Kick-off: tabletop assembly robot for the rental fleet

Our customer rents automation cells to contract assemblers and wants a four-axis SCARA robot arm for picking, placing and pressing in small parts. We plan 4,000 a year. Each unit will run two shifts for about five years, or 20,000 hours, in dry halls, with a new site, program and operator every few months.

It must reach 400 mm, lift through 150 mm down to the table top, carry 3 kg including the gripper, and press down with 100 N. Shoulder and elbow must run at 720°/s, the lift at 1,100 mm/s and the tool at 2,600°/s. The shoulder must swing at least 115° each way and the elbow 125°. Repeatability is to be ±0.02 mm.

Fitters carry it by hand, so 16 kg is the limit. Its foot may cover 200 x 160 mm, and nothing may stand more than 600 mm above the table. The fleet's tables have M8 threads 120 mm apart across the machine and either 120 or 135 mm apart front to back. Two 6 mm pins stand 120 mm apart across, 14 mm behind the front threads.

The existing controller gives 200 V and 500 W of motor power in all, through one 15 mm power cable and one 12.5 mm signal cable. Grippers clamp on a 16 mm round end and need a 10 mm passage through it. Users want two 6 mm air lines, one 4 mm air line, a 15-pole socket and a network socket, both at the rear and up on the arm.

The tool must not sink when power goes, yet an operator must be able to free it with the guard open. Every routine adjustment must be possible with hand tools on the table. ISO 10218-1 and IP20 apply.

We have our own machine shop and assembly hall, and regular suppliers for castings, forgings, mouldings, extrusions, sheet metal, welding, gears, springs, electronics and finishing.

## Design

Both pressing and swinging load the joints. 100 N at full reach puts 100 × 0.4 = 40 N m of tilt on the shoulder, less what the arm's own weight takes off. 3 kg swung there at 720°/s pulls outward with 3 × 12.57² × 0.4 = 190 N. The repeatability is tight too: 0.02 mm at 400 mm is 10 seconds of arc.

**Two fast joints without backlash**

I split the reach into 225 mm and 175 mm. Against two equal links, the shorter outer one cuts the payload's inertia about the elbow by 23% (175²/200²). With both joints at full speed, 3 kg at the tool still pulls outward with 3 × (12.57² × 0.225 + 25.13² × 0.175) = 440 N. The outer arm's own pull and weight then put up to about 60 N m of tilt on the shoulder, by my estimate.

For the reduction I compare toothed belts with strain wave units. The shoulder needs high peak torque. At 56 N m, a 90 mm pulley, about as large as the arm allows, would pull 56/0.045 = 1,240 N, while a 20 mm wide 3GT belt may pull 400 N. So both joints get 50:1 strain wave units, each with its own crossed roller bearing for the tilt. 720°/s then means 6,000 rpm at the motor.

The 500 W divides into 200 W for the shoulder and 100 W for each other axis. At 75% efficiency the shoulder gives 0.64 × 50 × 0.75 = 24 N m continuously and the elbow 12 N m. The reducers limit the peaks to 56 and 34 N m. 3 kg at 0.4 m is 0.48 kg m², and I estimate another 0.7 kg m² for the arm and the motor's rotor. 56 N m would then bring the shoulder to full speed in about 0.27 s, which is still to be tested.

**Lift and turn on one shaft**

A vertical slide carrying the tool motor would lift another 0.5 kg and drag a moving cable. A hollow ball screw spline does both motions on one 16 mm shaft with an 11 mm bore, and its motors stand still. The spline nut turns the tool and the screw nut lifts it. When the tool turns, the screw nut has to turn with it to hold the height.

The lead is 16 mm, so 1,100 mm/s is 4,125 rpm at the nut. Through 30 and 36 teeth the motor runs at 4,950 rpm, or 5,470 with the tool turning at full speed as well. Thrust is 0.32 × 1.2 × 2π/0.016 × 0.9 × 0.92 = 125 N.

The roll axis needs about 11:1. In one stage from a 17-tooth pinion that takes a 179 mm pulley, in an arm about 130 mm wide. Two stages, 17 to 52 and 17 to 62 teeth, give 11.16:1. At the 8.5 N m peak the output belt pulls 8.5/0.0296 = 287 N of its 400 N. The pinion sits between two 608 bearings, so that they share this pull; beside an overhung pinion, the nearer bearing would carry more than all of it.

Both nuts must share one axis. The spline nut locates in the frame's 64 mm bore. The screw nut sits on a steel plate on four posts, located by two dowels. The bore, the post faces and the dowel holes are finished from above in one set-up.

**Sixteen lines past two joints**

The leads and tubes make a 19.4 mm bundle. The motor shafts occupy both joint axes, so a route through the middle would need hollow reducers and offset motors. I lead the bundle outside instead, in a 31 mm conduit that arches from the base to a swivel elbow on the elbow joint's axis. Both ends of the conduit turn freely. The bundle is wrapped and tied to steel at each end, with the ties 0.92 m apart. I estimate 220° of twist at most, about 240° per metre, against leads rated for 360°. That has to be proved on a life rig.

**What 4,000 a year pays for**

That volume carries dies, so the base, inner arm, frame and spline housing are A380 die castings, drafted, then milled at their seats and holes. The base is a box open at the rear, where a long core comes out and a plate closes it. The cover is moulded in ABS with 2.5 mm walls that lean inward for release.

The volume doesn't need stamping tools. Panels, brackets and flat plates are laser cut, and bent where needed. The motor flanges are turned from C45, so that spigot and pilot run true. The large pulleys are sawn from toothed bar and turned, and the two small drive holders are milled from flat bar. Motors, reducers, ball screw spline, brake, bearings, belts and conduit are bought.

**Building and servicing it**

The J1 motor, flange and reducer go into the base as one unit, followed by the inner arm, with the elbow reducer already in it, the frame and the elbow motor. The spline nut comes from below. The idler, roll drive and lift drive are set on their posts and pads, and the shaft with its screw nut is lowered through the belt and the spline nut. Panel, harness and cover close the arm.

With the cover off, all three belts are tensioned on slotted holders, each with an eye for a spring balance. The connector plate can stand 120 mm off the base with its leads plugged in. The controller's cables come away on a smaller plate of their own.

**Check against the brief**

- Reach, stroke: met, 400 and 150 mm. The shaft's tip travels from 144.5 mm above the table to 5.5 mm below its surface level.
- Payload, 3 kg: the drives are sized for it; acceleration and settling to be tested. With the shaft down and both arm joints at full speed, the 440 N would bend the shaft with at least 440 × 0.197 = 87 N m, so the controller must slow the arm there.
- Press force: the lift drive gives 125 N continuously; the arm's deflection and the joint bearings under 100 N are to be tested.
- Speeds: met by motor speed on all four axes. Of the motors' 6,000 rpm, shoulder and elbow need all, the lift up to 5,470 and the roll axis 2,600/6 × 11.16 = 4,840. The shoulder and elbow motors have no speed in reserve.
- Swing: met, ±132° and ±141° for each joint by itself. With both near their ends on the same side, the outer arm would run into the conduit, or the shaft into the base's rear corner, so the controller must bar that region; at 115° and 125° it passes clear. The stops touch at about 135° and 147°.
- Repeatability: to be tested.
- Mass: met, 14 kg of the 16 kg allowed. That leaves 2 kg for the roll motor's brake and the carrying clamp, which aren't in it yet.
- Foot: met, 181 x 140 mm.
- Height: to be tested. The conduit's top is at 527 mm with the arm stretched forward. As the shoulder swings back, the conduit's ends come closer together and its arch rises, by my estimate to about 580 mm.
- Table, controller, gripper and user lines: met. The foot's bolt holes stand 120 mm apart across and 135 or 120 mm front to back, with a 6 mm hole and a slot for the pins 14 mm behind the front pair. The glands clamp the 15 and 12.5 mm cables. The shaft's end is 16 mm, with an 11 mm bore for the 10 mm passage. The three air lines and both sockets are at the rear and on the arm.
- Motor power: met, 200 + 3 × 100 = 500 W.
- Holding the tool: missed. The brake's 0.6 N m on the lift motor holds the screw nut, but the roll axis has no brake. The 33 N of payload and shaft tries to unscrew the shaft with 33 × 0.016/2π = 0.084 N m, or 0.0075 N m at the roll motor. Friction there has to hold it. As a hand may be under the load, the roll motor needs a spring-applied brake too; its room under the cover and its 24 V current have to be worked out.
- Freeing the tool: met while the controller is on, also with the guard open. The panel button has its own supply and a lead straight to the brake.
- Adjustment on the table: met for all three belts, with keys and a spring balance.
- 20,000 hours: to be tested, above all for harness and reducers.
- IP20: met. Round the shaft, the gap at the cover's top is 11 mm against the 12.5 mm probe. At the bottom of the stroke a 330 mm shaft would end 59 mm below that opening and leave all 38 mm of it free. The shaft is therefore 394 mm long and still stands 5 mm above the opening there. Raised, it reaches 144.5 + 394 = 538.5 mm. With the joints at 115° and 125° on the same side, the outer arm stops 27.2° short of the conduit in plan. The shaft then stands 175 × sin 27.2° = 80 mm from the conduit's middle, which leaves 49 mm beside its upper collar.
- ISO 10218-1: stopping tests and risk assessment still to do. As the mechanical stops aren't meant for full speed, the controller is to keep all four axes within safety-rated limits. These watch speed as well as position, as the shoulder needs about 720 × 0.3/2 = 108° to brake from full speed. That the existing controller can do this has still to be confirmed.

Some weak spots stay open. The arm's mechanical stops are meant for a fault at low speed; from full speed the drives must brake. Shoulder and elbow have no holding brakes, so an unpowered arm can be pushed round. For carrying, a clamp must lock it to the base, or it could trap a fitter's fingers. That lock is missed so far: the folded pose and the clamp's seats on the base and the outer arm have to be worked out. The roll axis has no hard stop, so a control fault could wind up hoses at the gripper. The controller's safety-rated limits must therefore cover this axis as well. If the existing controller can't provide them, shoulder and elbow need stops that hold at full speed, and the roll axis needs a stop of its own.

The model below still lacks the roll motor's brake and the carrying clamp.

design.py (build123d, millimetres) builds the pieces and their assembly, and ends with product, the parts list, where each made piece names the folder of its shop programs. Its other words: bodies: what moves as one, the first standing still; joins: how the copies of a body hold; joints: a tree, each at 0 in the pose drawn; couples: gears, screws, belts and cables; cables: drawn only; order: each copy with the way it comes from, and how far; show: about six seconds of the product at work; stands: false if it is held, hung or bolted down; mounted: what a wall, door or bench holds; slack: loose by nature, but captive; slings: cloth or cord fast to two bodies; part_of: the larger machine; yearly: how many are made in a year; spec: the ratings, loads, sizes and flows of such a product; drives: what moves each axis; tools: tool points with their payload; unit: two parts of one bought reducer or screw. Part 1 of 4:

FILE: design.py
"""Four-axis SCARA robot: 400 mm reach, 150 mm stroke, 3 kg payload."""
import math
from functools import cache
from typing import NamedTuple

from build123d import *


UP, DOWN, AHEAD, BACK = (0, 0, 1), (0, 0, -1), (-1, 0, 0), (1, 0, 0)
ON_END = (Align.CENTER, Align.CENTER, Align.MIN)
CUT = Mode.SUBTRACT
PITCH = {3: 0.5, 4: 0.7, 8: 1.25}  # ISO coarse threads
CAP_HEAD = {3: (5.5, 2.5), 4: (7, 3), 8: (13, 6)}  # ISO 4762: head diameter, key size
M3_SINK, M4_SINK = 6.2, 7.5  # counterbores for cap screws
CLINCH = {3: (4.2, 6.3, 1.5), 4: (5.4, 7.9, 2)}  # self-clinching nuts: hole, body, height
WASHER_T = {4: 0.8, 8: 1.6}  # ISO 7089
FIT = 0.02  # a pilot's clearance in its H7 bore
PRESS = 0.008  # the mean grip of a k5 seat in a C3 ball bearing, whose bore is up to 0.008 under size
REAM_STOCK = 0.2
RUN = 0.06  # running clearance
LEAD_IN = 0.5
EDGE_BREAK = 0.3  # at the mouths of holes that a hand meets
STOCK = 0.6  # left on the die castings for machining
CORE_DRAFT, CORE_R = 2, 1


class Holes(NamedTuple):
    """A set of like holes. kind: drill (through), blind, ream, dowel (reamed, blind), tap (blind, depth is the thread's) or tap through. sink: a counterbore's diameter and depth. edge: the chamfer at the mouth."""
    name: str
    at: list
    d: float
    depth: float
    way: tuple = DOWN
    kind: str = "drill"
    sink: tuple = (0, 0)
    edge: float = 0


def tan(degrees):
    return math.tan(math.radians(degrees))


def polar(r, degrees):
    return r * math.cos(math.radians(degrees)), r * math.sin(math.radians(degrees))


def bolt_circle(pcd, count, start=0):
    return [polar(pcd / 2, start + 360 * k / count) for k in range(count)]


def both(*points):
    """The points and their mirror images in the robot's middle plane."""
    return [(x, side * y) for x, y in points for side in (1, -1)]


def closed(half):
    """A whole outline from its half on +y."""
    return [*half, *[(x, -y) for x, y in half[::-1] if y]]


def level(points, z, shift=(0, 0)):
    return [(x + shift[0], y + shift[1], z) for x, y in points]


def on(plane, points, z=0):
    return [tuple(plane.from_local_coords((x, y, z))) for x, y in points]


# ---- Links
LINK_1, LINK_2, STROKE = 225, 175, 150
J1_RANGE, J2_RANGE, J4_RANGE = 132, 141, 360
ARM_Z, ARM_H, FRAME_Z = 173.1, 38, 220
STOP_R = 70  # the J1 stop screws' distance from the axis


# ---- Motors and reducers
class Motor(NamedTuple):
    side: float
    flange: float
    length: float
    encoder: float
    pilot: float
    pilot_h: float
    shaft: float
    shaft_l: float
    flat: float  # from the axis
    pcd: float
    screws: int


class Reducer(NamedTuple):
    """Hat-type strain wave unit on its own crossed roller bearing."""
    teeth_d: float
    spline_d: float
    spline_h: float
    spline_pcd: float
    spline_screws: int
    d: float
    h: float
    pcd: float
    motor: Motor
    motor_gap: float  # from the motor's face to the circular spline's


MOTOR_200 = Motor(60, 7, 80, 26, 50, 3, 14, 30, 6, 70, 4)
MOTOR_100 = Motor(40, 5, 62, 22, 30, 2.5, 8, 25, 3.5, 46, 2)
REDUCER_20 = Reducer(50.8, 70, 7.5, 62, 16, 90, 29.5, 84, MOTOR_200, 20)
REDUCER_17 = Reducer(43.2, 60, 6.5, 54, 12, 80, 27, 74, MOTOR_100, 17)
RATIO = 50
HAT_T = 3  # the flexspline's flange
OUTPUT_ANGLES = [quarter + a for quarter in (0, 90, 180, 270) for a in (30, 45, 60)]
WAVE_WASHER_D, WAVE_WASHER_T, WAVE_PCD = 32, 3, 22
SEAL_CORD, SEAL_CHAMFER = 1, 1.4  # the motors' O-rings lie in a chamfer round their pilots
POWER_PLUG, ENCODER_PLUG = (15, 12, 14), (7, 10, 10)  # out from the motor, wide, long
SOCKET_H = 2


def spline_points(r):
    return bolt_circle(r.spline_pcd, r.spline_screws, 180 / r.spline_screws)


def output_points(r):
    return [polar(r.pcd / 2, a) for a in OUTPUT_ANGLES]


def motor_points(m):
    return bolt_circle(m.pcd, m.screws, 45)


def seal_bores(r):
    """The O-rings in the circular spline's face and in the flexspline's."""
    return round(r.teeth_d + 3), r.spline_d + 4


WAVE_WASHER_HOLES = [Holes("SHAFT SCREW", [(0, 0, WAVE_WASHER_T)], 4.5, WAVE_WASHER_T), Holes("CAM SCREWS", level(bolt_circle(WAVE_PCD, 3), WAVE_WASHER_T), 3.4, WAVE_WASHER_T)]

# ---- Base: J1 at the origin
BASE_H, BASE_NOSE, BASE_BACK, BASE_HALF, BASE_WALL = 163.6, 45, 135, 50, 5.8
FOOT_HALF, FOOT_T, RAIL_Y, RELIEF = 70, 8, 46, 2
BOLT_Y, BOLT_X, SPARE_X, DOWEL_X, DOWEL_D, BOLT_SEAT = 60, (-30, 105), 90, -16, 6, 7.6
RING_D, RING_T, RING_Z, RING_PCD = 109, 9, 163, 99
FLARE = [(118, 43.6, 48.6), (126, 45.1, 49.7), (134, 47.4, 50.8), (143, 51.3, 52.7), (148, 53.5, 53.9), (153, RING_D / 2, RING_D / 2)]  # height, half length, half width
BASE_BORE, BASE_BORE_Z, BASE_CORE_Z = 92, 154, 140
ROOM_Z, CORE_GROOVE = (7.5, 156.3), (46, 5, 5.2)
ROOM_TAPER, FOOT_BLEND = 0.6, [(8, 2.6), (8.9, 1.2), (10, 0.4), (12, -0.2)]  # the blend's height, and how far it stands out
DUCT_X, DUCT_THREAD, FINE_PITCH = 105, 32, 1.5
PLATE_SCREWS = [(side * 45.5, z) for z in (8.5, 80, 158.3) for side in (1, -1)]
REAR_FACE = Plane((BASE_BACK, 0, 0), x_dir=(0, 1, 0), z_dir=BACK)
BASE_FOOT_HOLES = Holes("FOOT BOLTS", level(both(*[(x, BOLT_Y) for x in (*BOLT_X, SPARE_X)]), 0), 9, FOOT_T, UP)
BASE_DOWEL = Holes("LOCATING HOLE", [(DOWEL_X, BOLT_Y, 0)], DOWEL_D, FOOT_T + 0.5, UP, "ream")
BASE_RING_TAPS = Holes("J1 FLANGE SCREWS", level(bolt_circle(RING_PCD, 8), RING_Z), 4, 9.5, DOWN, "tap")
BASE_STOP_TAPS = Holes("J1 STOP SCREWS", level(both(polar(STOP_R, 34)), BASE_H), 8, 11, DOWN, "tap through")
BASE_USER_TAPS = Holes("ACCESSORY HOLES", level(both((95, 40), (115, 40)), BASE_H), 4, 8, DOWN, "tap through")
BASE_PLATE_TAPS = Holes("CONNECTOR PLATE SCREWS", on(REAR_FACE, PLATE_SCREWS), 4, 8.5, AHEAD, "tap")

# ---- Connector plate: x across, y up
PLATE_T, PLATE_HALF, PLATE_Z = 2, 49.7, (4, 162.3)
REAR_AIR = [(-29, 146), (-29, 124.5), (-29, 105)]
REAR_LAN, REAR_EARTH = (1, 134), (-39.5, 68.5)
REAR_DSUB = (30, 134)
POWER_GLAND, SIGNAL_GLAND = (-12.5, 40), (16, 71)
GLAND_25, GLAND_20 = (25, 30, 33.5, 15), (20, 24, 27, 12.5)  # thread, across flats, height, cable
CABLE_PLATE_Z, CABLE_PLATE_SIZE = 53.5, (70.5, 83.5)  # carries both glands
CABLE_PLATE_SCREWS = [(side * 30, CABLE_PLATE_Z + up) for up in (-36.5, 36.5) for side in (1, -1)]
CABLE_OPENING = (62, 65, 12)  # under the cable plate
AIR_THREAD, LAN_THREAD, LAMP_THREAD, BUTTON_THREAD, PANEL_PLAY = 12, 20, 10, 12, 0.3
DSUB_CUTOUT, DSUB_POSTS = (27.5, 10.5), 33.3  # DA-15, IEC 60807
CABLE_PLATE_NUTS = Holes("CABLE PLATE SCREWS", level(CABLE_PLATE_SCREWS, PLATE_T), CLINCH[4][0], PLATE_T)

# ---- J1 flange: z = 0 on the base's seat
J1_SPLINE_Z, J1_RIM_D, J1_RIM_Z = 11.5, 77, 13.5
J1_MOTOR_Z = J1_SPLINE_Z - REDUCER_20.motor_gap
RING_HOLES = Holes("BASE SCREWS", level(bolt_circle(RING_PCD, 8), RING_T), 4.5, RING_T, DOWN, sink=(M4_SINK, 4.5))
J1_SPLINE_HOLES = Holes("CIRCULAR SPLINE SCREWS", level(spline_points(REDUCER_20), J1_MOTOR_Z), 3.4, REDUCER_20.motor_gap, UP, sink=(M3_SINK, 6))
J1_MOTOR_TAPS = Holes("MOTOR SCREWS", level(motor_points(MOTOR_200), J1_MOTOR_Z), 4, 11, UP, "tap")

# ---- Inner arm: J1 at the origin, z = 0 on its underside
ARM_R1, ARM_R2, ARM_HALF_1, ARM_HALF_2, ARM_BLEND, ARM_EDGE, ARM_DRAFT = 50, 45, 43.5, 40.5, 40, 2.5, 1.2
ARM_WALL, ARM_DECK, ARM_RIB, ARM_CROSS_X, ARM_SEAT_WALL = 5, 6, 3.5, -125, 3.3
STOP_BOSS_D, STOP_RIB = 15, 5  # the rib leads a blow on the J1 stop into both side walls
ARM_POCKETS = [(0, 48), (-38, 39.6), (-62, 36), (-170, 34.5), (-190, 36.8), (-LINK_1, 44)]
J1_POCKET_Z = RING_Z + J1_SPLINE_Z + REDUCER_20.h - ARM_Z
J2_SPLINE_Z = -2  # on the frame
J2_POCKET_Z = FRAME_Z + J2_SPLINE_Z - REDUCER_17.h - ARM_Z
J2_RECESS_D, J2_RECESS_Z = REDUCER_17.d + 3, J2_POCKET_Z - (ARM_H - J1_POCKET_Z)  # under the elbow; the counterbores and their chamfers lie on its flat
ELBOW = (-LINK_1, 0)
J2_STOPS, J2_STOP_D, J2_STOP_H = both((-178, 16)), 12, 8
ARM_J1_HOLES = Holes("J1 REDUCER SCREWS", level(output_points(REDUCER_20), ARM_H), 3.4, ARM_H - J1_POCKET_Z, DOWN, sink=(M3_SINK, 3.6), edge=EDGE_BREAK)
ARM_J2_HOLES = Holes("J2 REDUCER SCREWS", level(output_points(REDUCER_17), J2_RECESS_Z, ELBOW), 3.4, J2_POCKET_Z - J2_RECESS_Z, UP, sink=(M3_SINK, 3.6), edge=EDGE_BREAK)
ARM_JIG_HOLES = Holes("JIG HOLES", level(bolt_circle(REDUCER_20.pcd, 4), ARM_H), M3_SINK, 5, DOWN, "blind", edge=EDGE_BREAK)
ARM_ZERO_HOLE = Holes("ZEROING PIN HOLES", level([(-50, 0), (-187, -32)], ARM_H), 4.5, 5, DOWN, "blind", edge=EDGE_BREAK)
ARM_STOP_TAP = Holes("J1 STOP SCREW", [(-STOP_R, 0, 0)], 8, 14.5, UP, "tap")

# ---- Belt drives. From here on J2 is the origin, z = 0 the frame's underside
QUILL = (-LINK_2, 0)
BELT_PITCH, BELT_LAND, BELT_BACK = 3, 0.38, 0.8  # 3GT; from the cords to the lands and to the back
GROOVE_R, GROOVE_DEPTH, GROOVE_EDGE, TOOTH_PLAY = 0.9, 1.14, 0.25, 0.01  # the 3GT groove; its flank and floor are one arc
SCREW_TEETH, LIFT_MOTOR_TEETH, LIFT_BELT_TEETH = 36, 30, 108
SPLINE_TEETH, PINION_TEETH, ROLL_BELT_TEETH = 62, 17, 96
WHEEL_TEETH, FIRST_BELT_TEETH = 52, 62
NARROW, WIDE, UPPER_BELT_Z, LOWER_BELT_Z = 9, 20, 47.5, 27.5  # a 3GT belt may pull 20 N for each mm of width
LIFT_MOTOR_Y, ROLL_MOTOR_Y, IDLER_ANGLE = -30, 25, 20  # the two upper belts keep 4 mm or more from each other and the posts, wherever the slots are set


def pitch_r(teeth):
    return teeth * BELT_PITCH / (2 * math.pi)


def centres(large, small, belt):
    """The distance between two pulleys on which that belt is taut."""
    step, c = pitch_r(large) - pitch_r(small), belt * BELT_PITCH / 2
    for _ in range(40):
        a = math.asin(step / c)
        c = (BELT_PITCH * (belt - (large + small) / 2) - 2 * a * step) / (2 * math.cos(a))
    return c


LIFT_C = centres(SCREW_TEETH, LIFT_MOTOR_TEETH, LIFT_BELT_TEETH)
ROLL_C = centres(SPLINE_TEETH, PINION_TEETH, ROLL_BELT_TEETH)
FIRST_C = centres(WHEEL_TEETH, PINION_TEETH, FIRST_BELT_TEETH)
LIFT_ANGLE = math.degrees(math.asin(LIFT_MOTOR_Y / LIFT_C))
LIFT_MOTOR = (polar(LIFT_C, LIFT_ANGLE)[0] - LINK_2, LIFT_MOTOR_Y)
IDLER = (polar(ROLL_C, IDLER_ANGLE)[0] - LINK_2, polar(ROLL_C, IDLER_ANGLE)[1])
FIRST_ANGLE = math.degrees(math.asin((ROLL_MOTOR_Y - IDLER[1]) / FIRST_C))
ROLL_MOTOR = (IDLER[0] + polar(FIRST_C, FIRST_ANGLE)[0], ROLL_MOTOR_Y)

# ---- Ball screw spline, size 1616: sizes along its axis
SHAFT_D, SHAFT_BORE, SHAFT_L, SHAFT_LEAD, SHAFT_TIP_Z = 16, 11, 394, 16, 144.5 - FRAME_Z  # so long that it stands in the cover's opening at the bottom of the stroke too
SPLINE_GROOVES, HELIX_START = bolt_circle(SHAFT_D + 1.4, 4, 45), 106.5
NUT_RING_D, NUT_FLANGE_D, NUT_FLANGE_T, NUT_PCD, NUT_END_PCD = 48, 64, 6, 56, 25
SPLINE_NUT_D, SPLINE_NUT_Z, SPLINE_RING_Z = 34, (-29, 21), (-12, 6)
SCREW_NUT_D, SCREW_NUT_Z, SCREW_RING_Z = 32, (53, 85), (55, 76)
SPLINE_NUT_SCREWS, SCREW_NUT_SCREWS, NUT_END_SCREWS = bolt_circle(NUT_PCD, 6, 30), bolt_circle(NUT_PCD, 6), bolt_circle(NUT_END_PCD, 4)
COLLAR_D, COLLAR_H, COLLAR_SLIT, COLLAR_SCREW_X, TOOL_END, UPPER_STOP = 30, 10, 1.5, 11.5, 30, 320
COLLAR_TAPS = Holes("ACCESSORY HOLES", level(bolt_circle(23, 2, 90), COLLAR_H), 3, COLLAR_H, DOWN, "tap through")
COLLAR_SINK = Holes("CLAMP SCREW", [(COLLAR_SCREW_X, -13, COLLAR_H / 2)], 4.5, 13, (0, 1, 0), sink=(M4_SINK, 9))
COLLAR_TAP = Holes("CLAMP THREAD", [(COLLAR_SCREW_X, 0, COLLAR_H / 2)], 4, 12, (0, 1, 0), "tap through")

# ---- Pulleys made from 3GT pulley bar, each from its lower face
PULLEY_BORE = 18
SPLINE_PULLEY_H, SPLINE_PULLEY_PILOT, SPLINE_PULLEY_WEB, SPLINE_PULLEY_ROOM = 23, 5, 10, 46
SPLINE_PULLEY_HOLES = Holes("NUT SCREWS", level(NUT_END_SCREWS, SPLINE_PULLEY_WEB), 3.4, SPLINE_PULLEY_WEB - SPLINE_PULLEY_PILOT)
SCREW_PULLEY_H, SCREW_PULLEY_PILOT = 10.5, (20, 2)
SCREW_PULLEY_HOLES = Holes("NUT SCREWS", level(NUT_END_SCREWS, 0), 3.4, SCREW_PULLEY_H, UP)
BELT_FLANGE_D, BELT_FLANGE_T, BELT_FLANGE_FLARE, BELT_FLANGE_PILOT = 39, 1.5, (2.7, 0.5), 1.2  # under the screw pulley; its rim falls away from the belt
BELT_FLANGE_HOLES = Holes("NUT SCREWS", level(NUT_END_SCREWS, -BELT_FLANGE_T), 3.4, BELT_FLANGE_T, UP)
WHEEL_Z, WHEEL_FACE, WHEEL_HUB_D, WHEEL_H, WHEEL_ROOM = 42, 12, 20, 30, (41, 9)  # its rim hangs round the upper bearing
WHEEL_SET_Z = 21
WHEEL_TAPS = [Holes("SET SCREW", [(*polar(WHEEL_HUB_D / 2, a), WHEEL_SET_Z)], 4, 7, (*polar(-1, a), 0), "tap through") for a in (0, 90)]

# ---- Intermediate shaft and its holder. The pinion lies between the bearings
IDLER_D, IDLER_COLLAR, IDLER_L = 8, (11, 1.5), 66
BEARING_D, BEARING_H, BEARING_LAND, BEARING_SHOULDER = 22, 7, 11.8, 19  # 608
IDLER_SEATS = (0, 32.5)  # the bearings' lower faces, from the shaft's lower end
KEY_W, KEY_L, KEY_SINK, KEY_ROOM, IDLER_KEYS = 2, 20, 1.2, 1, (20, 54)  # DIN 6885 A: depths in shaft and hub; the keys' middles
CLIP_D, CLIP_T, CLIP_GROOVE = 23, 1, 1.1  # DIN 472 22 x 1
HOLDER_D, HOLDER_H, HOLDER_FOOT, HOLDER_EAR, HOLDER_FLOOR = 29, 44, 5.5, 12, 1.5
HOLDER_POST, HOLDER_WINDOW = (11.5, 16), (12, 9, 33.5)  # the post between the belt's runs: middle, width; the window's back, floor and roof
HOLDER_CLIP_Z = HOLDER_FLOOR + IDLER_SEATS[1] + BEARING_H + 0.2
HOLDER_EARS, HOLDER_EYE = [(-34, 12.5), (-35, -6), (10.5, -27.5)], polar(20, IDLER_ANGLE)  # a straight key reaches each ear between belts and plates
PULL_EYE_D = 4  # for the spring balance by which a belt is tensioned
SLOT_W, SLOT_L = 4.5, 7.5

# ---- Outer arm's plan at the cover's step, from the nose back
PLAN = [(-218.6, 0), (-213.5, 21.6), (-204, 34.7), (-190, 44.2), (-160, 51), (-114, 58.7), (-69, 62), (-39, 61), (-16, 57.3), (6, 50.5), (26, 42), (36.5, 34.5), (40, 24)]

# ---- Frame
FLOOR_T, RIM_H, RIM_T = 4.5, 34.5, 3.6
FRAME_PARTING, BELLY_IN = 4, (1, 4.5)  # under the skirt the frame draws in by this much, at nose and back
HUB_D, HUB_H, FRAME_BORE, J2_SEAT_Z = 66, 8.2, 43, 5.5
LUG_X, LUG_W, LUG_H = -57, 12, 7
POST_H, POST_D, POST_DRAFT, PAD_H, PAD_D, BOARD_Z = 56, 8, 0.6, 6, 11, 8
NUT_POSTS, NUT_DOWELS = both((-168, 37), (-146, 41)), both((-153.5, 40))
PIN_D, PIN_L, PIN_OVER, PIN_DEPTH = 4, 12, 0.008, 7  # ISO 8734 m6
MOTOR_POSTS, MOTOR_POST_H = [(-66, 50), (-34.5, 47), (-34.5, 16.5)], 55  # under the J4 motor
BRAKE_POSTS, BRAKE_POST_H = [(-97, -48), (-35, -47), (-35, -16.5)], 54  # under the J3 motor
BRACKET_POSTS, EARTH_POST = both((26, 29)), (2, -40)
CLAMP_BOSS, CLAMP_Z = (-17, -45.5), 12  # for the clip on the gyro board's lead
HOUSING_SCREWS = [(0, 37), (0, -37), (59, 0)]  # from the shaft
USER_PADS, USER_PAD_H = both((-117, 48), (-97, 48)), 1.5
BOARD_AT, BOARD_SIZE, BOARD_T, BOARD_SCREWS = (-110, -27), (38, 28), 1.6, both((-15, 10), (15, 10))
BOARD_R, BOARD_PLUG_AT, BOARD_PLUG_HALF, BOARD_PLUG_H = 2, (0, -10.5), 4.2, 10
FRAME_SPLINE_HOLES = Holes("CIRCULAR SPLINE SCREWS", level(spline_points(REDUCER_17), J2_SEAT_Z), 3.4, J2_SEAT_Z - J2_SPLINE_Z, DOWN, sink=(M3_SINK, 3.3))
FRAME_FLANGE_TAPS = Holes("J2 FLANGE SCREWS", level(bolt_circle(REDUCER_17.spline_pcd, 4), J2_SPLINE_Z), 4, J2_SEAT_Z - J2_SPLINE_Z, UP, "tap through")
FRAME_POST_TAPS = Holes("NUT HOLDER POSTS", level(NUT_POSTS, POST_H), 4, 10, DOWN, "tap")
FRAME_DOWELS = Holes("NUT HOLDER DOWELS", level(NUT_DOWELS, POST_H), PIN_D, PIN_DEPTH, DOWN, "dowel")
FRAME_MOTOR_TAPS = Holes("MOTOR PLATE POSTS", level(MOTOR_POSTS, MOTOR_POST_H), 4, 10, DOWN, "tap")
FRAME_BRAKE_TAPS = Holes("BRAKE HOLDER POSTS", level(BRAKE_POSTS, BRAKE_POST_H), 4, 10, DOWN, "tap")
FRAME_RIM_TAPS = Holes("BRACKET AND EARTH SCREWS", level([*BRACKET_POSTS, EARTH_POST], RIM_H), 4, 10, DOWN, "tap")
FRAME_BOARD_TAPS = Holes("BOARD SCREWS", level(BOARD_SCREWS, 0, BOARD_AT), 3, BOARD_Z, UP, "tap through", edge=EDGE_BREAK)
FRAME_CLAMP_TAP = Holes("LEAD CLIP SCREW", [(*CLAMP_BOSS, 0)], 4, CLAMP_Z, UP, "tap through", edge=EDGE_BREAK)
FRAME_HOLDER_TAPS = Holes("HOLDER SCREWS", level(HOLDER_EARS, 0, IDLER), 4, PAD_H, UP, "tap through", edge=EDGE_BREAK)
FRAME_HOUSING_TAPS = Holes("SPLINE HOUSING SCREWS", level(HOUSING_SCREWS, 0, QUILL), 4, 8.5, UP, "tap")
FRAME_NOSE_TAPS = Holes("NOSE ACCESSORY HOLES", level(both((-210, 10)), 0), 4, 8, UP, "tap", edge=EDGE_BREAK)
FRAME_USER_TAPS = Holes("ACCESSORY HOLES", level(USER_PADS, -USER_PAD_H), 4, 8, UP, "tap", edge=EDGE_BREAK)
BLIND_BOSS_H, SPOT_FACE_D = 14, 12
FRAME_POSTS = [(FRAME_POST_TAPS, POST_H), (FRAME_DOWELS, POST_H), (FRAME_MOTOR_TAPS, MOTOR_POST_H), (FRAME_BRAKE_TAPS, BRAKE_POST_H), (FRAME_RIM_TAPS, RIM_H)]
FRAME_PADS = [*FRAME_POSTS, (FRAME_HOLDER_TAPS, PAD_H), (FRAME_BOARD_TAPS, BOARD_Z), (FRAME_CLAMP_TAP, CLAMP_Z)]

# ---- J2 flange, nut holder, motor plate, brake holder and brake
J2_FLANGE_D, J2_SPIGOT_H, J2_FLANGE_T = 66, 6, REDUCER_17.motor_gap + J2_SPLINE_Z - J2_SEAT_Z
J2_SEAL, J2_GROOVE_D, J2_GROOVE_W, J2_GROOVE_Z = (40, 1.5), 40.7, 2, -3.5  # ISO 3601: the O-ring on the spigot shuts the reducer's grease in
J2_FLANGE_HOLES = Holes("FRAME SCREWS", level(bolt_circle(REDUCER_17.spline_pcd, 4), J2_FLANGE_T), 4.5, J2_FLANGE_T)
J2_MOTOR_TAPS = Holes("MOTOR SCREWS", level(motor_points(MOTOR_100), J2_FLANGE_T), 4, 6.1, DOWN, "tap")
NUT_HOLDER_T, NUT_HOLDER_D, NUT_HOLDER_EAR, STAY_Y = 8, 68, 10, 11
NUT_HOLDER_HOLES = Holes("POST SCREWS", level(NUT_POSTS, NUT_HOLDER_T, (LINK_2, 0)), 4.5, NUT_HOLDER_T)
NUT_HOLDER_DOWELS = Holes("DOWELS", level(NUT_DOWELS, 0, (LINK_2, 0)), PIN_D + FIT, PIN_L - PIN_DEPTH + 0.5, UP, "dowel")
NUT_HOLDER_TAPS = Holes("NUT SCREWS", level(SCREW_NUT_SCREWS, NUT_HOLDER_T), 4, NUT_HOLDER_T, DOWN, "tap through")
NUT_HOLDER_STAY_TAPS = Holes("STAY SCREWS", level(both((NUT_HOLDER_D / 2, STAY_Y)), NUT_HOLDER_T / 2), 4, 7.5, AHEAD, "tap")
MOTOR_PLATE_T, MOTOR_PLATE, MOTOR_EYE = 5, [(-23.5, -23), (35, -23), (35, 27.5), (-12, 31.5), (-23.5, 20)], (28, 5)
MOTOR_PLATE_PILOT = MOTOR_100.pilot + 0.2
MOTOR_SLOTS = [(x - ROLL_MOTOR[0], y - ROLL_MOTOR[1]) for x, y in MOTOR_POSTS]
MOTOR_PLATE_TAPS = Holes("MOTOR SCREWS", level([(x, -y) for x, y in motor_points(MOTOR_100)], MOTOR_PLATE_T), 4, MOTOR_PLATE_T, DOWN, "tap through")
BRAKE_D, BRAKE_H, BRAKE_PCD, BRAKE_SPIGOT_D, BRAKE_SPIGOT_H, BRAKE_BORE = 50, 15.5, 44, 35, 2, 18
BRAKE_SCREWS = bolt_circle(BRAKE_PCD, 3, 60)
BRAKE_HOLDER_D, BRAKE_HOLDER_T, BRAKE_HOLDER_H, BRAKE_HOLDER_WEB, BELT_ROOM_D, BELT_ROOM_H = 52, 5, 22.5, 4, 38, 13  # from the motor's face, along its shaft
BRAKE_PLATE, BRAKE_EYE = [(-38, 23.5), (-38, 10), (-22, -20), (-10, -25), (12, -25), (39, -20), (39, 23), (12, 25), (-12, 25)], (33.5, 2)
BRAKE_SLOTS = [(x - LIFT_MOTOR[0], LIFT_MOTOR[1] - y) for x, y in BRAKE_POSTS]
BRAKE_HOLDER_MOTOR_TAPS = Holes("MOTOR SCREWS", level(motor_points(MOTOR_100), 0), 4, 7, UP, "tap")
BRAKE_HOLDER_BRAKE_TAPS = Holes("BRAKE SCREWS", level(BRAKE_SCREWS, BRAKE_HOLDER_H), 3, 6, DOWN, "tap")

# ---- Spline housing: on the shaft's axis, z = 0 on the frame
HOUSING_R, HOUSING_NOSE, HOUSING_RIM, HOUSING_CONE, HOUSING_BOSS_D, HOUSING_H, HOUSING_BORE = 41.5, 31.8, 8.5, 18, 43.5, 32.5, 37
TAIL, TAIL_T, KEEL, HOUSING_SEAT, NOTCH_D = [(10, 39), (65.5, 25)], 6.5, [(20, -15), (33, -13.5), (50, -10)], 3.5, 8.6
HOUSING_POCKET, HOUSING_POCKET_R = 7.8, 31.6
TIP_ROOM_D, TIP_ROOM_H = 6, 1.5  # under the one screw of the idler holder that ends over the tail
TIP_ROOM_AT = (IDLER[0] + HOLDER_EARS[1][0] + LINK_2, IDLER[1] + HOLDER_EARS[1][1])
HOUSING_HOLES = Holes("FRAME SCREWS", level(HOUSING_SCREWS, 0), 4.5, HOUSING_SEAT)
HOUSING_TAPS = Holes("SPLINE NUT SCREWS", level(SPLINE_NUT_SCREWS, 0), 4, 7.5, DOWN, "tap")

# ---- Cover
WALL = 2.5
CORNER_R, DOME_EDGE, CREST_R = 1.3, 2.4, 20  # in the corners between walls; round the dome's top, and across it
LEDGE_R = 0.6  # beside the frame's rim
SKIRT = [(4, 3.7), (35, 2.6), (39, -1.5)]  # height, and how far it stands outside the plan
STEP_Z, TOP_Z, CREST_X, TOP_SLOPE, REAR_LEAN, SIDE_LEAN = 37, 190.4, -68, 10, 3, 4.3
DRUM = [(-238, 0), (-229, 27), (-200, 47), (-160, 53.5), *PLAN[5:]]
FLANK_X = -75
FLANKS = [(33, -218.6, 65, 9.2), (54, -217.2, 64.9, 10.8), (75, -214, 64.7, 12.5), (102, -205, 62.1, 14.4), (132, -188, 56.6, 15.2), (160, -160, 46.6, 14.6), (188, -120, 22, 13.5)]  # height, nose, half width at FLANK_X, spread
SHOULDER = [(-228, 84), (-190.7, 108.8), (-135, 142), (-97, 158.2), (-50, 172), (-4, 180), (48, 183)]
TURRET_FOOT_Z, TURRET_FOOT = 92, [(-205, 0), (-201.5, 14), (-191, 25.5), (-175, 34), (-152, 35), (-135, 21), (-130, 0)]
TURRET = [(141.5, 22.8), (153, 22.3), (153.4, 21.9), (163.4, 21.6)]  # height, radius
DOME = [(125, [(-148.5, 35.5), (-80, 50), (-15, 58), (46, 52)]), (195, [(-123, 27.8), (-67, 32), (-15, 33), (46, 31.5)])]
DOME_CORNER, DOME_INNER_CORNER = 6.5, 4.5
WINDOW = [(-123, 12), (-112, 23.5), (-68, 26), (-37.5, 26), (-32, 19), (-24, 19), (-18.5, 26), (9, 26), (22, 17), (46, 17)]
NOTCH = [(50, 5), (148, 7.5), (172, 17), (200, 17.5)]  # height, half width
CREST = Plane((CREST_X, 0, TOP_Z), x_dir=(1, 0, 0), z_dir=(-tan(TOP_SLOPE), 0, 1))
TOP = Plane((0, 0, TOP_Z))
REAR_WALL = Plane((PLAN[-1][0], 0, STEP_Z), x_dir=(0, 1, 0), z_dir=(1, 0, tan(REAR_LEAN)))
CREST_SCREWS, TOP_SCREWS, REAR_SCREWS = both((-55, 21)), both((-28, 24)), [(side * y, up) for y, up in ((6, 6.2), (13, 105)) for side in (1, -1)]
COVER_REAR_HOLES = Holes("REAR SCREWS", on(REAR_WALL, REAR_SCREWS), 4.5, WALL + 0.5, tuple(-REAR_WALL.z_dir))

# ---- User panel and duct bracket
SHEET_T, BEND_R = 2, 2
PANEL_FRONT, PANEL_LEG = 59.5, 118  # down the slope; up the rear wall
PANEL = [(-130, 20), (-124, 25.5), (-68, 28.6), (6, 29.3), (21, 17), (35, 17)]
TOP_AIR, TOP_LAN, TOP_BOLTS = [(-38, -14.5), (-14.5, -13), (-10.5, 14)], (-32.5, 8), both((-51, 7.5))  # on the slope
TOP_DSUB, LAMP, BUTTON = (-56, 0), (-36, -9.5), (-36, 10.5)
BRACKET_HALF = 19
BRACKET, BRACKET_TOP = [(21, 33.5), (30.5, 33.5), (32.5, BRACKET_HALF), (45, BRACKET_HALF)], 143
LAP_SCREWS = [(0, 127), (0, 137)]
PANEL_CREST_NUTS = Holes("COVER SCREWS", on(CREST, CREST_SCREWS, -WALL), CLINCH[4][0], SHEET_T, tuple(-CREST.z_dir))
PANEL_TOP_NUTS = Holes("COVER SCREWS", on(TOP, TOP_SCREWS, -WALL), CLINCH[4][0], SHEET_T)
PANEL_LAP_NUTS = Holes("BRACKET SCREWS", on(REAR_WALL, LAP_SCREWS, -WALL - SHEET_T), CLINCH[3][0], SHEET_T, COVER_REAR_HOLES.way)
PANEL_STAY_HOLES = Holes("STAY BOLTS", on(CREST, TOP_BOLTS, -WALL), 3.8, SHEET_T, PANEL_CREST_NUTS.way)
BRACKET_NUTS = Holes("COVER SCREWS", on(REAR_WALL, REAR_SCREWS, -WALL), CLINCH[4][0], SHEET_T, COVER_REAR_HOLES.way)
BRACKET_LAP_HOLES = Holes("PANEL SCREWS", on(REAR_WALL, LAP_SCREWS, -WALL), 3.8, SHEET_T, COVER_REAR_HOLES.way)
BRACKET_FOOT_HOLES = Holes("FRAME SCREWS", level(BRACKET_POSTS, RIM_H + SHEET_T), 4.5, SHEET_T)

# ---- Panel stay, from the nut holder's back to the panel's front
STAY_X, STAY_HALF, STAY_Z, STAY_LIP = NUT_HOLDER_D / 2 - LINK_2, 16, (POST_H - 1, 80), 46.5
STAY_NUTS = Holes("STAY BOLTS", on(CREST, TOP_BOLTS, -WALL - SHEET_T), CLINCH[3][0], SHEET_T, PANEL_CREST_NUTS.way)
STAY_FOOT_HOLES = Holes("FOOT SCREWS", level(both((STAY_X + SHEET_T, STAY_Y)), POST_H + NUT_HOLDER_T / 2), 5, SHEET_T, AHEAD)

# ---- Conduit and its fittings
CONDUIT_D, CONDUIT_ROOT, CONDUIT_WALL, CONDUIT_PITCH, CONDUIT_R, DUCT_BORE = 31, 27, 0.6, 4.7, 179.5, 24
FITTING_H, FITTING_AF, FITTING_SEAT = 22, 46, 9
SWIVEL_H, ELBOW_CORNER, ELBOW_ANGLE, ELBOW_R, ELBOW_SEAT, ELBOW_MOUTH = 19, 27.6, 45, 20, 23, 38.5
PANEL_Z = TOP_Z - WALL


# ---- Anchors of the harness. Each has the bundle on its z axis and the sheet on its +x side
class Anchor(NamedTuple):
    bundle: float
    land: float  # between the slots
    slot: tuple  # wide, high
    pitch: float  # of its two ties
    strap: tuple  # wide, thick
    head: tuple  # long, wide, high


BUNDLE_D, WRAP_T, WRAP_L = 19.4, 1, 16
MAIN_ANCHOR = Anchor(BUNDLE_D + 2 * WRAP_T, 14, (2.5, 5.8), 9, (4.8, 1.3), (8, 7.9, 5.6))
SMALL_ANCHOR = Anchor(6.4, 6, (2, 3.5), 25, (2.5, 1), (5, 4.7, 3.6))  # for the leads that go down to the brake, the board and the frame
TONGUE_X, TONGUE_Z = MAIN_ANCHOR.bundle / 2, 147  # the user panel's rear leg steps forward to the J2 axis, and ends in this tongue
TONGUE = [(17, 165), (17, 120), (-22, 120), (-22, 64), (-36, 64), (-36, 124), (-17, 140), (-17, 165)]
ARM_ANCHOR, FINGER_ANCHOR = Pos(0, 0, 132), Pos(TONGUE_X - SMALL_ANCHOR.bundle / 2, -29, 82.5)
TIE_BRACKET_Y, TIE_BRACKET_L, TIE_FOOT_Z, TIE_STUDS = 40.5, 106, (96, 113), [(8, 104.5), (26, 104.5)]  # on the connector plate
TIE_ARM = [(0, TIE_FOOT_Z[0]), (8, TIE_FOOT_Z[0]), (80, 108), (TIE_BRACKET_L, 108), (TIE_BRACKET_L, 132), (80, 132), (8, TIE_FOOT_Z[1]), (0, TIE_FOOT_Z[1])]  # from the plate, up
BASE_ANCHOR = Pos(42, TIE_BRACKET_Y - SHEET_T - MAIN_ANCHOR.bundle / 2, 120) * Rot(0, 0, 90)
TIE_BRACKET_HOLES = Holes("STUDS", level(TIE_STUDS, 0), 4.5, SHEET_T)


# ================================================================ Features

def rods(d, z0, z1, points=((0, 0),), mode=Mode.ADD):
    with Locations(*level(points, z0)):
        Cylinder(d / 2, z1 - z0, align=ON_END, mode=mode)


def cones(d0, z0, d1, z1, points=((0, 0),), mode=Mode.ADD):
    with Locations(*level(points, z0)):
        Cone(d0 / 2, d1 / 2, z1 - z0, align=ON_END, mode=mode)


def bosses(d, foot, tip, points=((0, 0),), draft=CORE_DRAFT, mode=Mode.ADD):
    """Drafted bosses, or the holes of core pins, d across at their tip."""
    low, high = sorted([(foot, d + 2 * abs(tip - foot) * tan(draft)), (tip, d)])
    cones(low[1], low[0], high[1], high[0], points, mode)


def cored(shape, way):
    """Takes out a core, whose end toward way is rounded."""
    add(shape.fillet(CORE_R, shape.faces().sort_by(Axis((0, 0, 0), way))[-1].edges()), mode=CUT)


def core_pin(d, foot, tip, at=(0, 0), draft=CORE_DRAFT):
    way = UP if tip > foot else DOWN
    cored(Solid.make_cone(d / 2 + abs(tip - foot) * tan(draft), d / 2, abs(tip - foot), Plane((*at, foot), z_dir=way)), way)


def seat(d, mouth, floor, at=(0, 0), mode=CUT, lead_in=LEAD_IN):
    """A machined bore with a lead-in at its mouth."""
    r, lead = d / 2, math.copysign(lead_in, floor - mouth)
    turned((0, mouth), (r + lead_in, mouth), (r, mouth + lead), (r, floor), (0, floor), at=at, mode=mode)


def turned(*profile, at=(0, 0), mode=Mode.ADD):
    """Revolves a profile of (radius, z) about an upright axis."""
    revolve(Face(Wire.make_polygon([(at[0] + r, at[1], z) for r, z in profile])), Axis((*at, 0), UP), mode=mode)


def prism(points, z0, z1, plane=Plane.XY, mode=Mode.ADD):
    extrude(Face(Wire.make_polygon(on(plane, points, z0))), z1 - z0, dir=plane.z_dir, mode=mode)


def flats(across, z0, z1, count=6, turn=0, mode=Mode.ADD):
    prism(bolt_circle(across / math.cos(math.pi / count), count, turn), z0, z1, mode=mode)


def block(x0, x1, y0, y1, z0, z1, mode=Mode.ADD):
    prism([(x0, y0), (x1, y0), (x1, y1), (x0, y1)], z0, z1, mode=mode)


def tap_drill(holes):
    """Diameter and depth of the hole under a blind thread."""
    return holes.d - PITCH[holes.d], holes.depth + 3 * PITCH[holes.d]


def mouth_d(holes):
    """Across the chamfer at a hole's mouth."""
    return max(holes.d, holes.sink[0]) + 2 * holes.edge


def drill(*sets):
    sinks = [(holes, *holes.sink) for holes in sets if holes.sink[0]] + [(holes, *tap_drill(holes)) for holes in sets if holes.kind == "tap"]
    sinks += [(holes, round(holes.d - REAM_STOCK, 1), holes.depth + 1) for holes in sets if holes.kind == "dowel"]
    for steps in ([(holes, holes.d, holes.depth) for holes in sets], sinks):
        if steps:
            add([Solid.make_cylinder(d / 2, depth, Plane(p, z_dir=holes.way)) for holes, d, depth in steps for p in holes.at], mode=CUT)
    chamfers = [Solid.make_cone(mouth_d(holes) / 2, 0, mouth_d(holes) / 2, Plane(p, z_dir=holes.way)) for holes in sets if holes.edge for p in holes.at]
    if chamfers:
        add(chamfers, mode=CUT)


def inset(half, by):
    """A half outline, moved inward along its normals; both its ends run square to x."""
    moved = [(half[0][0] + by, half[0][1])]
    for before, point, after in zip(half, half[1:], half[2:]):
        a, b = Vector(point) - Vector(before), Vector(after) - Vector(point)
        along = (a.normalized() * b.length + b.normalized() * a.length).normalized()
        moved.append((point[0] + by * along.Y, point[1] - by * along.X))
    return [*moved, (half[-1][0] - by, half[-1][1])]


def plan_face(half, z, like=PLAN):
    """The outer arm's outline: one curve round the nose, and a flat back."""
    points, guide = closed(half[::-1]), closed(like[::-1])
    runs = [0]
    for a, b in zip(guide, guide[1:]):
        runs.append(runs[-1] + math.dist(a, b))
    curve = Edge.make_spline([Vector(*p, z) for p in points], [Vector(0, 1, 0)] * 2, parameters=runs, scale=False)
    return Face(Wire([curve, Edge.make_line(curve @ 1, curve @ 0)]))


def lofted(faces, ruled=True):
    return Solid.make_loft([face.outer_wire() for face in faces], ruled)


# ================================================================ Base

@cache
def base_room():
    """What the long core leaves: corner fillets and a rib on each wall take the plate's screws."""
    def section(x):
        less = (BASE_BACK - x) * tan(ROOM_TAPER)
        y, low, high, rib = BASE_HALF - BASE_WALL - less, ROOM_Z[0] + less, ROOM_Z[1] - less, PLATE_SCREWS[2][1]
        half = [(y - 4.6, low), (y, low + 4.6), (y, rib - 5 - less), (y - 2.1, rib - 2 - less), (y - 2.1, rib + 2 + less), (y, rib + 5 + less), (y, high)]
        with BuildSketch(Plane.YZ.offset(x)) as sketch:
            Polygon(*half, *[(-y, z) for y, z in half[::-1]], align=None)
            fillet(sketch.vertices(), 1.5)
        return sketch.sketch.face()

    with BuildPart() as room:
        add(lofted([section(-BASE_NOSE), section(BASE_BACK + 1)]))
        with BuildSketch() as plan:
            with Locations((BASE_WALL - BASE_NOSE, 0)):
                Rectangle(2 * BASE_BACK, 2 * (BASE_HALF - BASE_WALL), align=(Align.MIN, Align.CENTER))
            fillet(plan.vertices().group_by(Axis.X)[0], BASE_NOSE - BASE_WALL)
        extrude(amount=BASE_H, mode=Mode.INTERSECT)
    return room.part


def base_cores():
    """The pins of the top slide."""
    with BuildPart() as cores:
        bosses(BASE_BORE - 1.8, BASE_H + 1, BASE_CORE_Z, draft=1.2)
        bosses(DUCT_THREAD - FINE_PITCH - 2, BASE_H + 1, BASE_BORE_Z, [(DUCT_X, 0)])
    return cores.part


def column_outline(z, more=0):
    with BuildSketch(Plane.XY.offset(z)) as column:
        Polygon(*closed([(-BASE_NOSE - more / 4, 0), (1 - BASE_NOSE - more / 4, BASE_HALF + more), (BASE_BACK, BASE_HALF + more)])[::-1], align=None)
        fillet(column.vertices().group_by(Axis.X)[1], BASE_NOSE - 1)
    return column.sketch.face()


@cache
def base_body():
    with BuildPart() as base:
        extrude(column_outline(RELIEF), BASE_H - RELIEF, dir=UP)
        fillet(base.edges().group_by(Axis.Z)[-1].filter_by(lambda e: e.center().X < BASE_BACK - 1), 1.5)
        with BuildPart(mode=Mode.PRIVATE) as shoulder:
            add(Solid.make_loft([Wire([Edge.make_ellipse(half, long, Plane((0, 0, z), x_dir=(0, 1, 0)))]) for z, long, half in FLARE]))
            rods(RING_D, FLARE[-1][0], RING_Z + STOCK / 2)
            fillet(shoulder.edges().group_by(Axis.Z)[-1], 2)
        add(shoulder.part)
        with BuildPart(mode=Mode.PRIVATE) as foot:
            with BuildSketch(Plane.XY.offset(-STOCK)) as plan:
                Polygon(*closed([(-BASE_NOSE - 1, 0), (-BASE_NOSE, 54), (8 - BASE_NOSE, FOOT_HALF), (BASE_BACK - 10, FOOT_HALF), (BASE_BACK, FOOT_HALF - 12)])[::-1], align=None)
                fillet(plan.vertices().filter_by(lambda v: abs(v.Y) > 1), 6)
            extrude(amount=2 * FOOT_T)
            crown = [(0, RELIEF), (RAIL_Y - 2, RELIEF), (RAIL_Y, -STOCK), (FOOT_HALF + 1, -STOCK), (FOOT_HALF + 1, FOOT_T), (0, FOOT_T + 1)]
            prism([*crown, *[(-y, z) for y, z in crown[-2:0:-1]]], -2 * BASE_NOSE, 2 * BASE_BACK, Plane.YZ, Mode.INTERSECT)
            add(lofted([column_outline(*row) for row in FOOT_BLEND], ruled=False))
            with BuildSketch(Plane.XY.offset(BOLT_SEAT)):  # seats for the bolts' washers, open to the side
                for x, length in ((BOLT_X[0], 17.5), ((BOLT_X[1] + SPARE_X) / 2, 17.5 + BOLT_X[1] - SPARE_X)):
                    with Locations(*both((x, BOLT_Y + 11.3))):
                        RectangleRounded(length, 40, 8.5)
            extrude(amount=FOOT_T, mode=CUT)
        add(foot.part)
        y, width, top = CORE_GROOVE
        with BuildSketch(Plane.XY.offset(top)):  # core out the corners under the walls
            with Locations(*both(((BASE_BACK - BASE_NOSE / 2 - 4) / 2, y))):
                SlotOverall(BASE_BACK + BASE_NOSE / 2 - 4, width)
        for groove in extrude(amount=-top - 1, taper=-4, mode=Mode.PRIVATE).solids():
            cored(groove, UP)
    return base.part


@cache
def base_casting():
    with BuildPart() as base:
        add(base_body())
        add(base_room(), mode=CUT)
        add(base_cores(), mode=CUT)
    return base.part

def make_base():
    with BuildPart() as base:
        add(base_casting())
        block(-BASE_BACK, 2 * BASE_BACK, -2 * FOOT_HALF, 2 * FOOT_HALF, -2 * STOCK, 0, CUT)
        rods(RING_D + 1, RING_Z, BASE_H + 1, mode=CUT)
        seat(BASE_BORE, RING_Z, BASE_BORE_Z)
        rods(DUCT_THREAD, BASE_BORE_Z, BASE_H, [(DUCT_X, 0)], CUT)
        with BuildSketch():
            with Locations((DOWEL_X, -BOLT_Y)):
                SlotOverall(DOWEL_D + 2, DOWEL_D, rotation=90)
        extrude(amount=FOOT_T + 1, mode=CUT)
        drill(BASE_FOOT_HOLES, BASE_DOWEL, BASE_RING_TAPS, BASE_STOP_TAPS, BASE_USER_TAPS, BASE_PLATE_TAPS)
    return base.part


def round_holes(*sets):
    for d, points in sets:
        with Locations(*points):
            Circle(d / 2, mode=CUT)


def dsub_cutout(at, turn):
    with Locations(Location(at, turn)):
        RectangleRounded(*DSUB_CUTOUT, 2, mode=CUT)
        round_holes((3.2, bolt_circle(DSUB_POSTS, 2)))


def make_connector_plate():
    with BuildPart() as plate:
        with BuildSketch():
            with Locations((0, sum(PLATE_Z) / 2)):
                RectangleRounded(2 * PLATE_HALF, PLATE_Z[1] - PLATE_Z[0], 3)
            round_holes((4.5, [*PLATE_SCREWS, REAR_EARTH]), (AIR_THREAD + PANEL_PLAY, REAR_AIR), (LAN_THREAD + PANEL_PLAY, [REAR_LAN]), (4, TIE_STUDS))
            dsub_cutout(REAR_DSUB, 90)
            with Locations((0, CABLE_PLATE_Z)):
                RectangleRounded(*CABLE_OPENING, mode=CUT)
        extrude(amount=PLATE_T)
        drill(CABLE_PLATE_NUTS)
    return plate.part


def make_cable_plate():
    """Comes off with the controller's cables, and draws their two plugs out of the base."""
    with BuildPart() as plate:
        with BuildSketch():
            with Locations((0, CABLE_PLATE_Z)):
                RectangleRounded(*CABLE_PLATE_SIZE, 3)
            round_holes((4.5, CABLE_PLATE_SCREWS), (GLAND_25[0] + PANEL_PLAY, [POWER_GLAND]), (GLAND_20[0] + PANEL_PLAY, [SIGNAL_GLAND]))
        extrude(amount=PLATE_T)
    return plate.part


def make_j1_flange():
    boss, ring, rim, c = (BASE_BORE - FIT) / 2, RING_D / 2, J1_RIM_D / 2, LEAD_IN
    with BuildPart() as flange:
        turned((0, J1_MOTOR_Z), (boss - c, J1_MOTOR_Z), (boss, J1_MOTOR_Z + c), (boss, 0), (ring - c, 0), (ring, c), (ring, RING_T - c), (ring - c, RING_T),
               (rim, RING_T), (rim, J1_RIM_Z - c), (rim - c, J1_RIM_Z), (0, J1_RIM_Z))
        seat(MOTOR_200.pilot, J1_MOTOR_Z, J1_RIM_Z, lead_in=SEAL_CHAMFER)
        seat(REDUCER_20.spline_d, J1_RIM_Z, J1_SPLINE_Z)
        drill(RING_HOLES, J1_SPLINE_HOLES, J1_MOTOR_TAPS)
    return flange.part


def make_wave_washer():
    with BuildPart() as washer:
        rods(WAVE_WASHER_D, 0, WAVE_WASHER_T)
        drill(*WAVE_WASHER_HOLES)
    return washer.part


# ================================================================ Inner arm

def arm_outline(z):
    less = z * tan(ARM_DRAFT)
    with BuildSketch(Plane.XY.offset(z)) as outline:
        Circle(ARM_R1 - less)
        with Locations(ELBOW):
            Circle(ARM_R2 - less)
        Polygon(*closed([(0, ARM_HALF_1 - less), (-LINK_1, ARM_HALF_2 - less)]), align=None)
        fillet(outline.vertices().filter_by(lambda v: abs(v.Y) > 1), ARM_BLEND + less)
    return outline.sketch.face()


def arm_pockets(z):
    """Six pockets between the side walls, a long rib and two cross ribs."""
    more = z * tan(1.5)
    with BuildSketch(Plane.XY.offset(z)) as pockets:
        Polygon(*closed([(x, y - more) for x, y in ARM_POCKETS]), align=None)
        round_holes((REDUCER_20.d + 2 * (ARM_SEAT_WALL + more), [(0, 0)]), (REDUCER_17.d + 2 * (ARM_SEAT_WALL + 0.7 + more), [ELBOW]), (STOP_BOSS_D + 2 * more, [(-STOP_R, 0)]))
        with Locations((ARM_CROSS_X, 0)):
            Rectangle(3 * LINK_1, ARM_RIB + 2 * more, mode=CUT)
            Rectangle(ARM_RIB + 2 * more, LINK_1, mode=CUT)
        with Locations((-STOP_R, 0)):
            Rectangle(STOP_RIB + 2 * more, LINK_1, mode=CUT)
        fillet(pockets.vertices(), 1.5)
    return sorted(pockets.sketch.faces(), key=lambda f: (f.center().Y > 0, f.center().X))


@cache
def arm_casting():
    with BuildPart() as arm:
        add(lofted([arm_outline(0), arm_outline(ARM_H)]))
        fillet(arm.edges().group_by(Axis.Z)[-1], ARM_EDGE)
        bosses(J2_STOP_D, ARM_H - 1, ARM_H + J2_STOP_H, J2_STOPS)
        fillet(arm.edges().group_by(Axis.Z)[-1], 1)
        for mouth, roof in zip(arm_pockets(0), arm_pockets(ARM_H - ARM_DECK)):
            cored(lofted([mouth, roof]), UP)
        core_pin(REDUCER_20.d - 2.4, 0, J1_POCKET_Z - STOCK, draft=1.5)
        core_pin(REDUCER_20.spline_d - 4, J1_POCKET_Z - 1, ARM_H - ARM_DECK + 1, draft=15)
        core_pin(REDUCER_17.d - 2, ARM_H, J2_POCKET_Z + STOCK, ELBOW, 1.5)
        core_pin(REDUCER_17.spline_d - 4, J2_POCKET_Z + 1, J2_RECESS_Z + ARM_WALL, ELBOW, 15)
        core_pin(J2_RECESS_D, 0, J2_RECESS_Z, ELBOW, 3)
        bosses(4.6, 0, ARM_H - 8, [(-STOP_R, 0)], 1.5, CUT)
        bosses(4, ARM_H - ARM_DECK - 0.1, ARM_H + J2_STOP_H - 5, J2_STOPS, 4, CUT)
    return arm.part


def make_inner_arm():
    with BuildPart() as arm:
        add(arm_casting())
        seat(REDUCER_20.d, 0, J1_POCKET_Z)
        seat(REDUCER_17.d, ARM_H, J2_POCKET_Z, ELBOW)
        drill(ARM_J1_HOLES, ARM_J2_HOLES, ARM_JIG_HOLES, ARM_ZERO_HOLE, ARM_STOP_TAP)
    return arm.part


# ================================================================ Outer arm

def rib(a, b, top, z0=1, width=3):
    """A drafted rib from a to b."""
    foot = width / 2 + (top - z0) * tan(1.2)
    across = Plane((*a, 0), x_dir=(a[1] - b[1], b[0] - a[0], 0), z_dir=(b[0] - a[0], b[1] - a[1], 0))
    return Solid.extrude(Face(Wire.make_polygon(on(across, [(-foot, z0), (foot, z0), (width / 2, top), (-width / 2, top)]))), across.z_dir * math.dist(a, b))


def nose_pad():
    """The face under the nose that is machined for the spline housing."""
    with BuildSketch() as pad:
        with Locations(QUILL):
            Circle(HOUSING_R)
            Polygon(*closed(TAIL[::-1]), align=None)
    return pad.sketch.face()


def spots(holes):
    return [p[:2] for p in holes.at]


def frame_bosses():
    """The J2 seat, the posts, and the ribs that tie them to the rim."""
    with BuildPart() as inside:
        bosses(J2_FLANGE_D - 2, 1, J2_SEAT_Z + STOCK)
        for holes, z in FRAME_POSTS:
            bosses(POST_D, 1, z + STOCK, spots(holes), POST_DRAFT)
        bosses(PAD_D, 1, PAD_H + STOCK, spots(FRAME_HOLDER_TAPS))
        bosses(7, 1, BOARD_Z + STOCK, spots(FRAME_BOARD_TAPS))
        bosses(9, 1, CLAMP_Z + STOCK, [CLAMP_BOSS])
        bosses(8, 1, BLIND_BOSS_H, spots(FRAME_HOUSING_TAPS) + spots(FRAME_NOSE_TAPS))
        bosses(8, 1, BLIND_BOSS_H - 2.5, USER_PADS)
        ties = [(MOTOR_POSTS[0], 59), (MOTOR_POSTS[2], 58), (BRAKE_POSTS[0], 58), (BRAKE_POSTS[1], 58), *[(post, 47) for post in NUT_POSTS[:2]]]
        add([rib((x, y), (x, math.copysign(reach, y)), RIM_H - 4) for (x, y), reach in ties])
        add(rib(*BRAKE_POSTS[1:], CLAMP_Z - 2))  # low: the brake's plug and the board's lead pass over it
        for dowel, post in zip(NUT_DOWELS, NUT_POSTS[2:]):
            x = (dowel[0] + post[0]) / 2
            add([rib(dowel, post, POST_H - 4, width=5), rib((x, post[1]), (x, math.copysign(50.5, post[1])), RIM_H - 4, width=7)])
        add([rib((x, y), (x, math.copysign(55, y)), BLIND_BOSS_H - 3, width=4) for x, y in USER_PADS[:2]])
    return inside.part


def frame_underside():
    with BuildPart() as under:
        bosses(HUB_D - 0.4, 1, -HUB_H)
        with BuildSketch(Plane.XY.offset(1)):  # meets the inner arm's bosses at the ends of J2's travel
            with Locations((LUG_X / 2, 0)):
                RectangleRounded(-LUG_X, LUG_W, 1.5)
        extrude(amount=-LUG_H - 1, taper=CORE_DRAFT)
        with BuildSketch(Plane.XY.offset(1)):
            with Locations(*both(((USER_PADS[0][0] + USER_PADS[2][0]) / 2, USER_PADS[0][1]))):
                SlotCenterToCenter(USER_PADS[2][0] - USER_PADS[0][0], 10.5)
        extrude(amount=-USER_PAD_H - 1, taper=10)
        extrude(nose_pad(), STOCK, both=True)
    return under.part


@cache
def frame_casting():
    with BuildPart(mode=Mode.PRIVATE) as cores:
        bosses(FRAME_BORE - 1.8, J2_SEAT_Z + 1, J2_SPLINE_Z - 1)
        with BuildSketch(Plane.XY.offset(4 - LUG_H)):
            with Locations(((LUG_X - HUB_D / 2 + 3) / 2, 0)):
                SlotOverall(-LUG_X - HUB_D / 2 - 4, LUG_W - 7)
        extrude(amount=LUG_H + 1, taper=-4)
        bosses(NUT_FLANGE_D - 2, BLIND_BOSS_H + 1, -1, [QUILL])
    with BuildPart() as frame:
        belly = [front if front[0] < -LINK_2 / 4 else back for front, back in zip(*[inset(PLAN, by) for by in BELLY_IN])]
        add(lofted([plan_face(belly, 0), plan_face(inset(PLAN, -0.3), FRAME_PARTING), plan_face(inset(PLAN, 0.6), RIM_H)]))
        add(lofted([plan_face(inset(PLAN, RIM_T + by), z) for z, by in ((FLOOR_T, 3.1), (FLOOR_T + 1.5, 1.6), (RIM_H + 1, 0.6))]), mode=CUT)
        add(frame_underside())
        add(frame_bosses())
        add(cores.part, mode=CUT)
        core_pin(REDUCER_17.spline_d - 1.6, -HUB_H - 1, J2_SPLINE_Z - STOCK)
    return frame.part


def make_frame():
    with BuildPart() as machined:
        extrude(nose_pad(), STOCK, dir=DOWN)
        for holes, z in FRAME_PADS:
            rods(SPOT_FACE_D, z, z + 1, spots(holes))
        seat(FRAME_BORE, J2_SEAT_Z, J2_SPLINE_Z, mode=Mode.ADD)
        seat(REDUCER_17.spline_d, -HUB_H, J2_SPLINE_Z, mode=Mode.ADD)
        rods(J2_FLANGE_D, J2_SEAT_Z, J2_SEAT_Z + 1)
        seat(NUT_FLANGE_D, 0, BLIND_BOSS_H + 1, QUILL, Mode.ADD)
    with BuildPart() as frame:
        add(frame_casting())
        add(machined.part, mode=CUT)
        drill(FRAME_SPLINE_HOLES, FRAME_FLANGE_TAPS, *[holes for holes, _ in FRAME_PADS], FRAME_HOUSING_TAPS, FRAME_NOSE_TAPS, FRAME_USER_TAPS)
    return frame.part


def make_j2_flange():
    spigot, rim, c = (FRAME_BORE - FIT) / 2, J2_FLANGE_D / 2, LEAD_IN
    low, high = (J2_GROOVE_Z + side * J2_GROOVE_W / 2 for side in (-1, 1))
    with BuildPart() as flange:
        turned((0, -J2_SPIGOT_H), (spigot - c, -J2_SPIGOT_H), (spigot, c - J2_SPIGOT_H), (spigot, 0), (rim - c, 0), (rim, c), (rim, J2_FLANGE_T), (0, J2_FLANGE_T))
        turned((J2_GROOVE_D / 2, low), (rim, low), (rim, high), (J2_GROOVE_D / 2, high), mode=CUT)
        seat(MOTOR_100.pilot, J2_FLANGE_T, -J2_SPIGOT_H, lead_in=SEAL_CHAMFER)
        drill(J2_FLANGE_HOLES, J2_MOTOR_TAPS)
    return flange.part
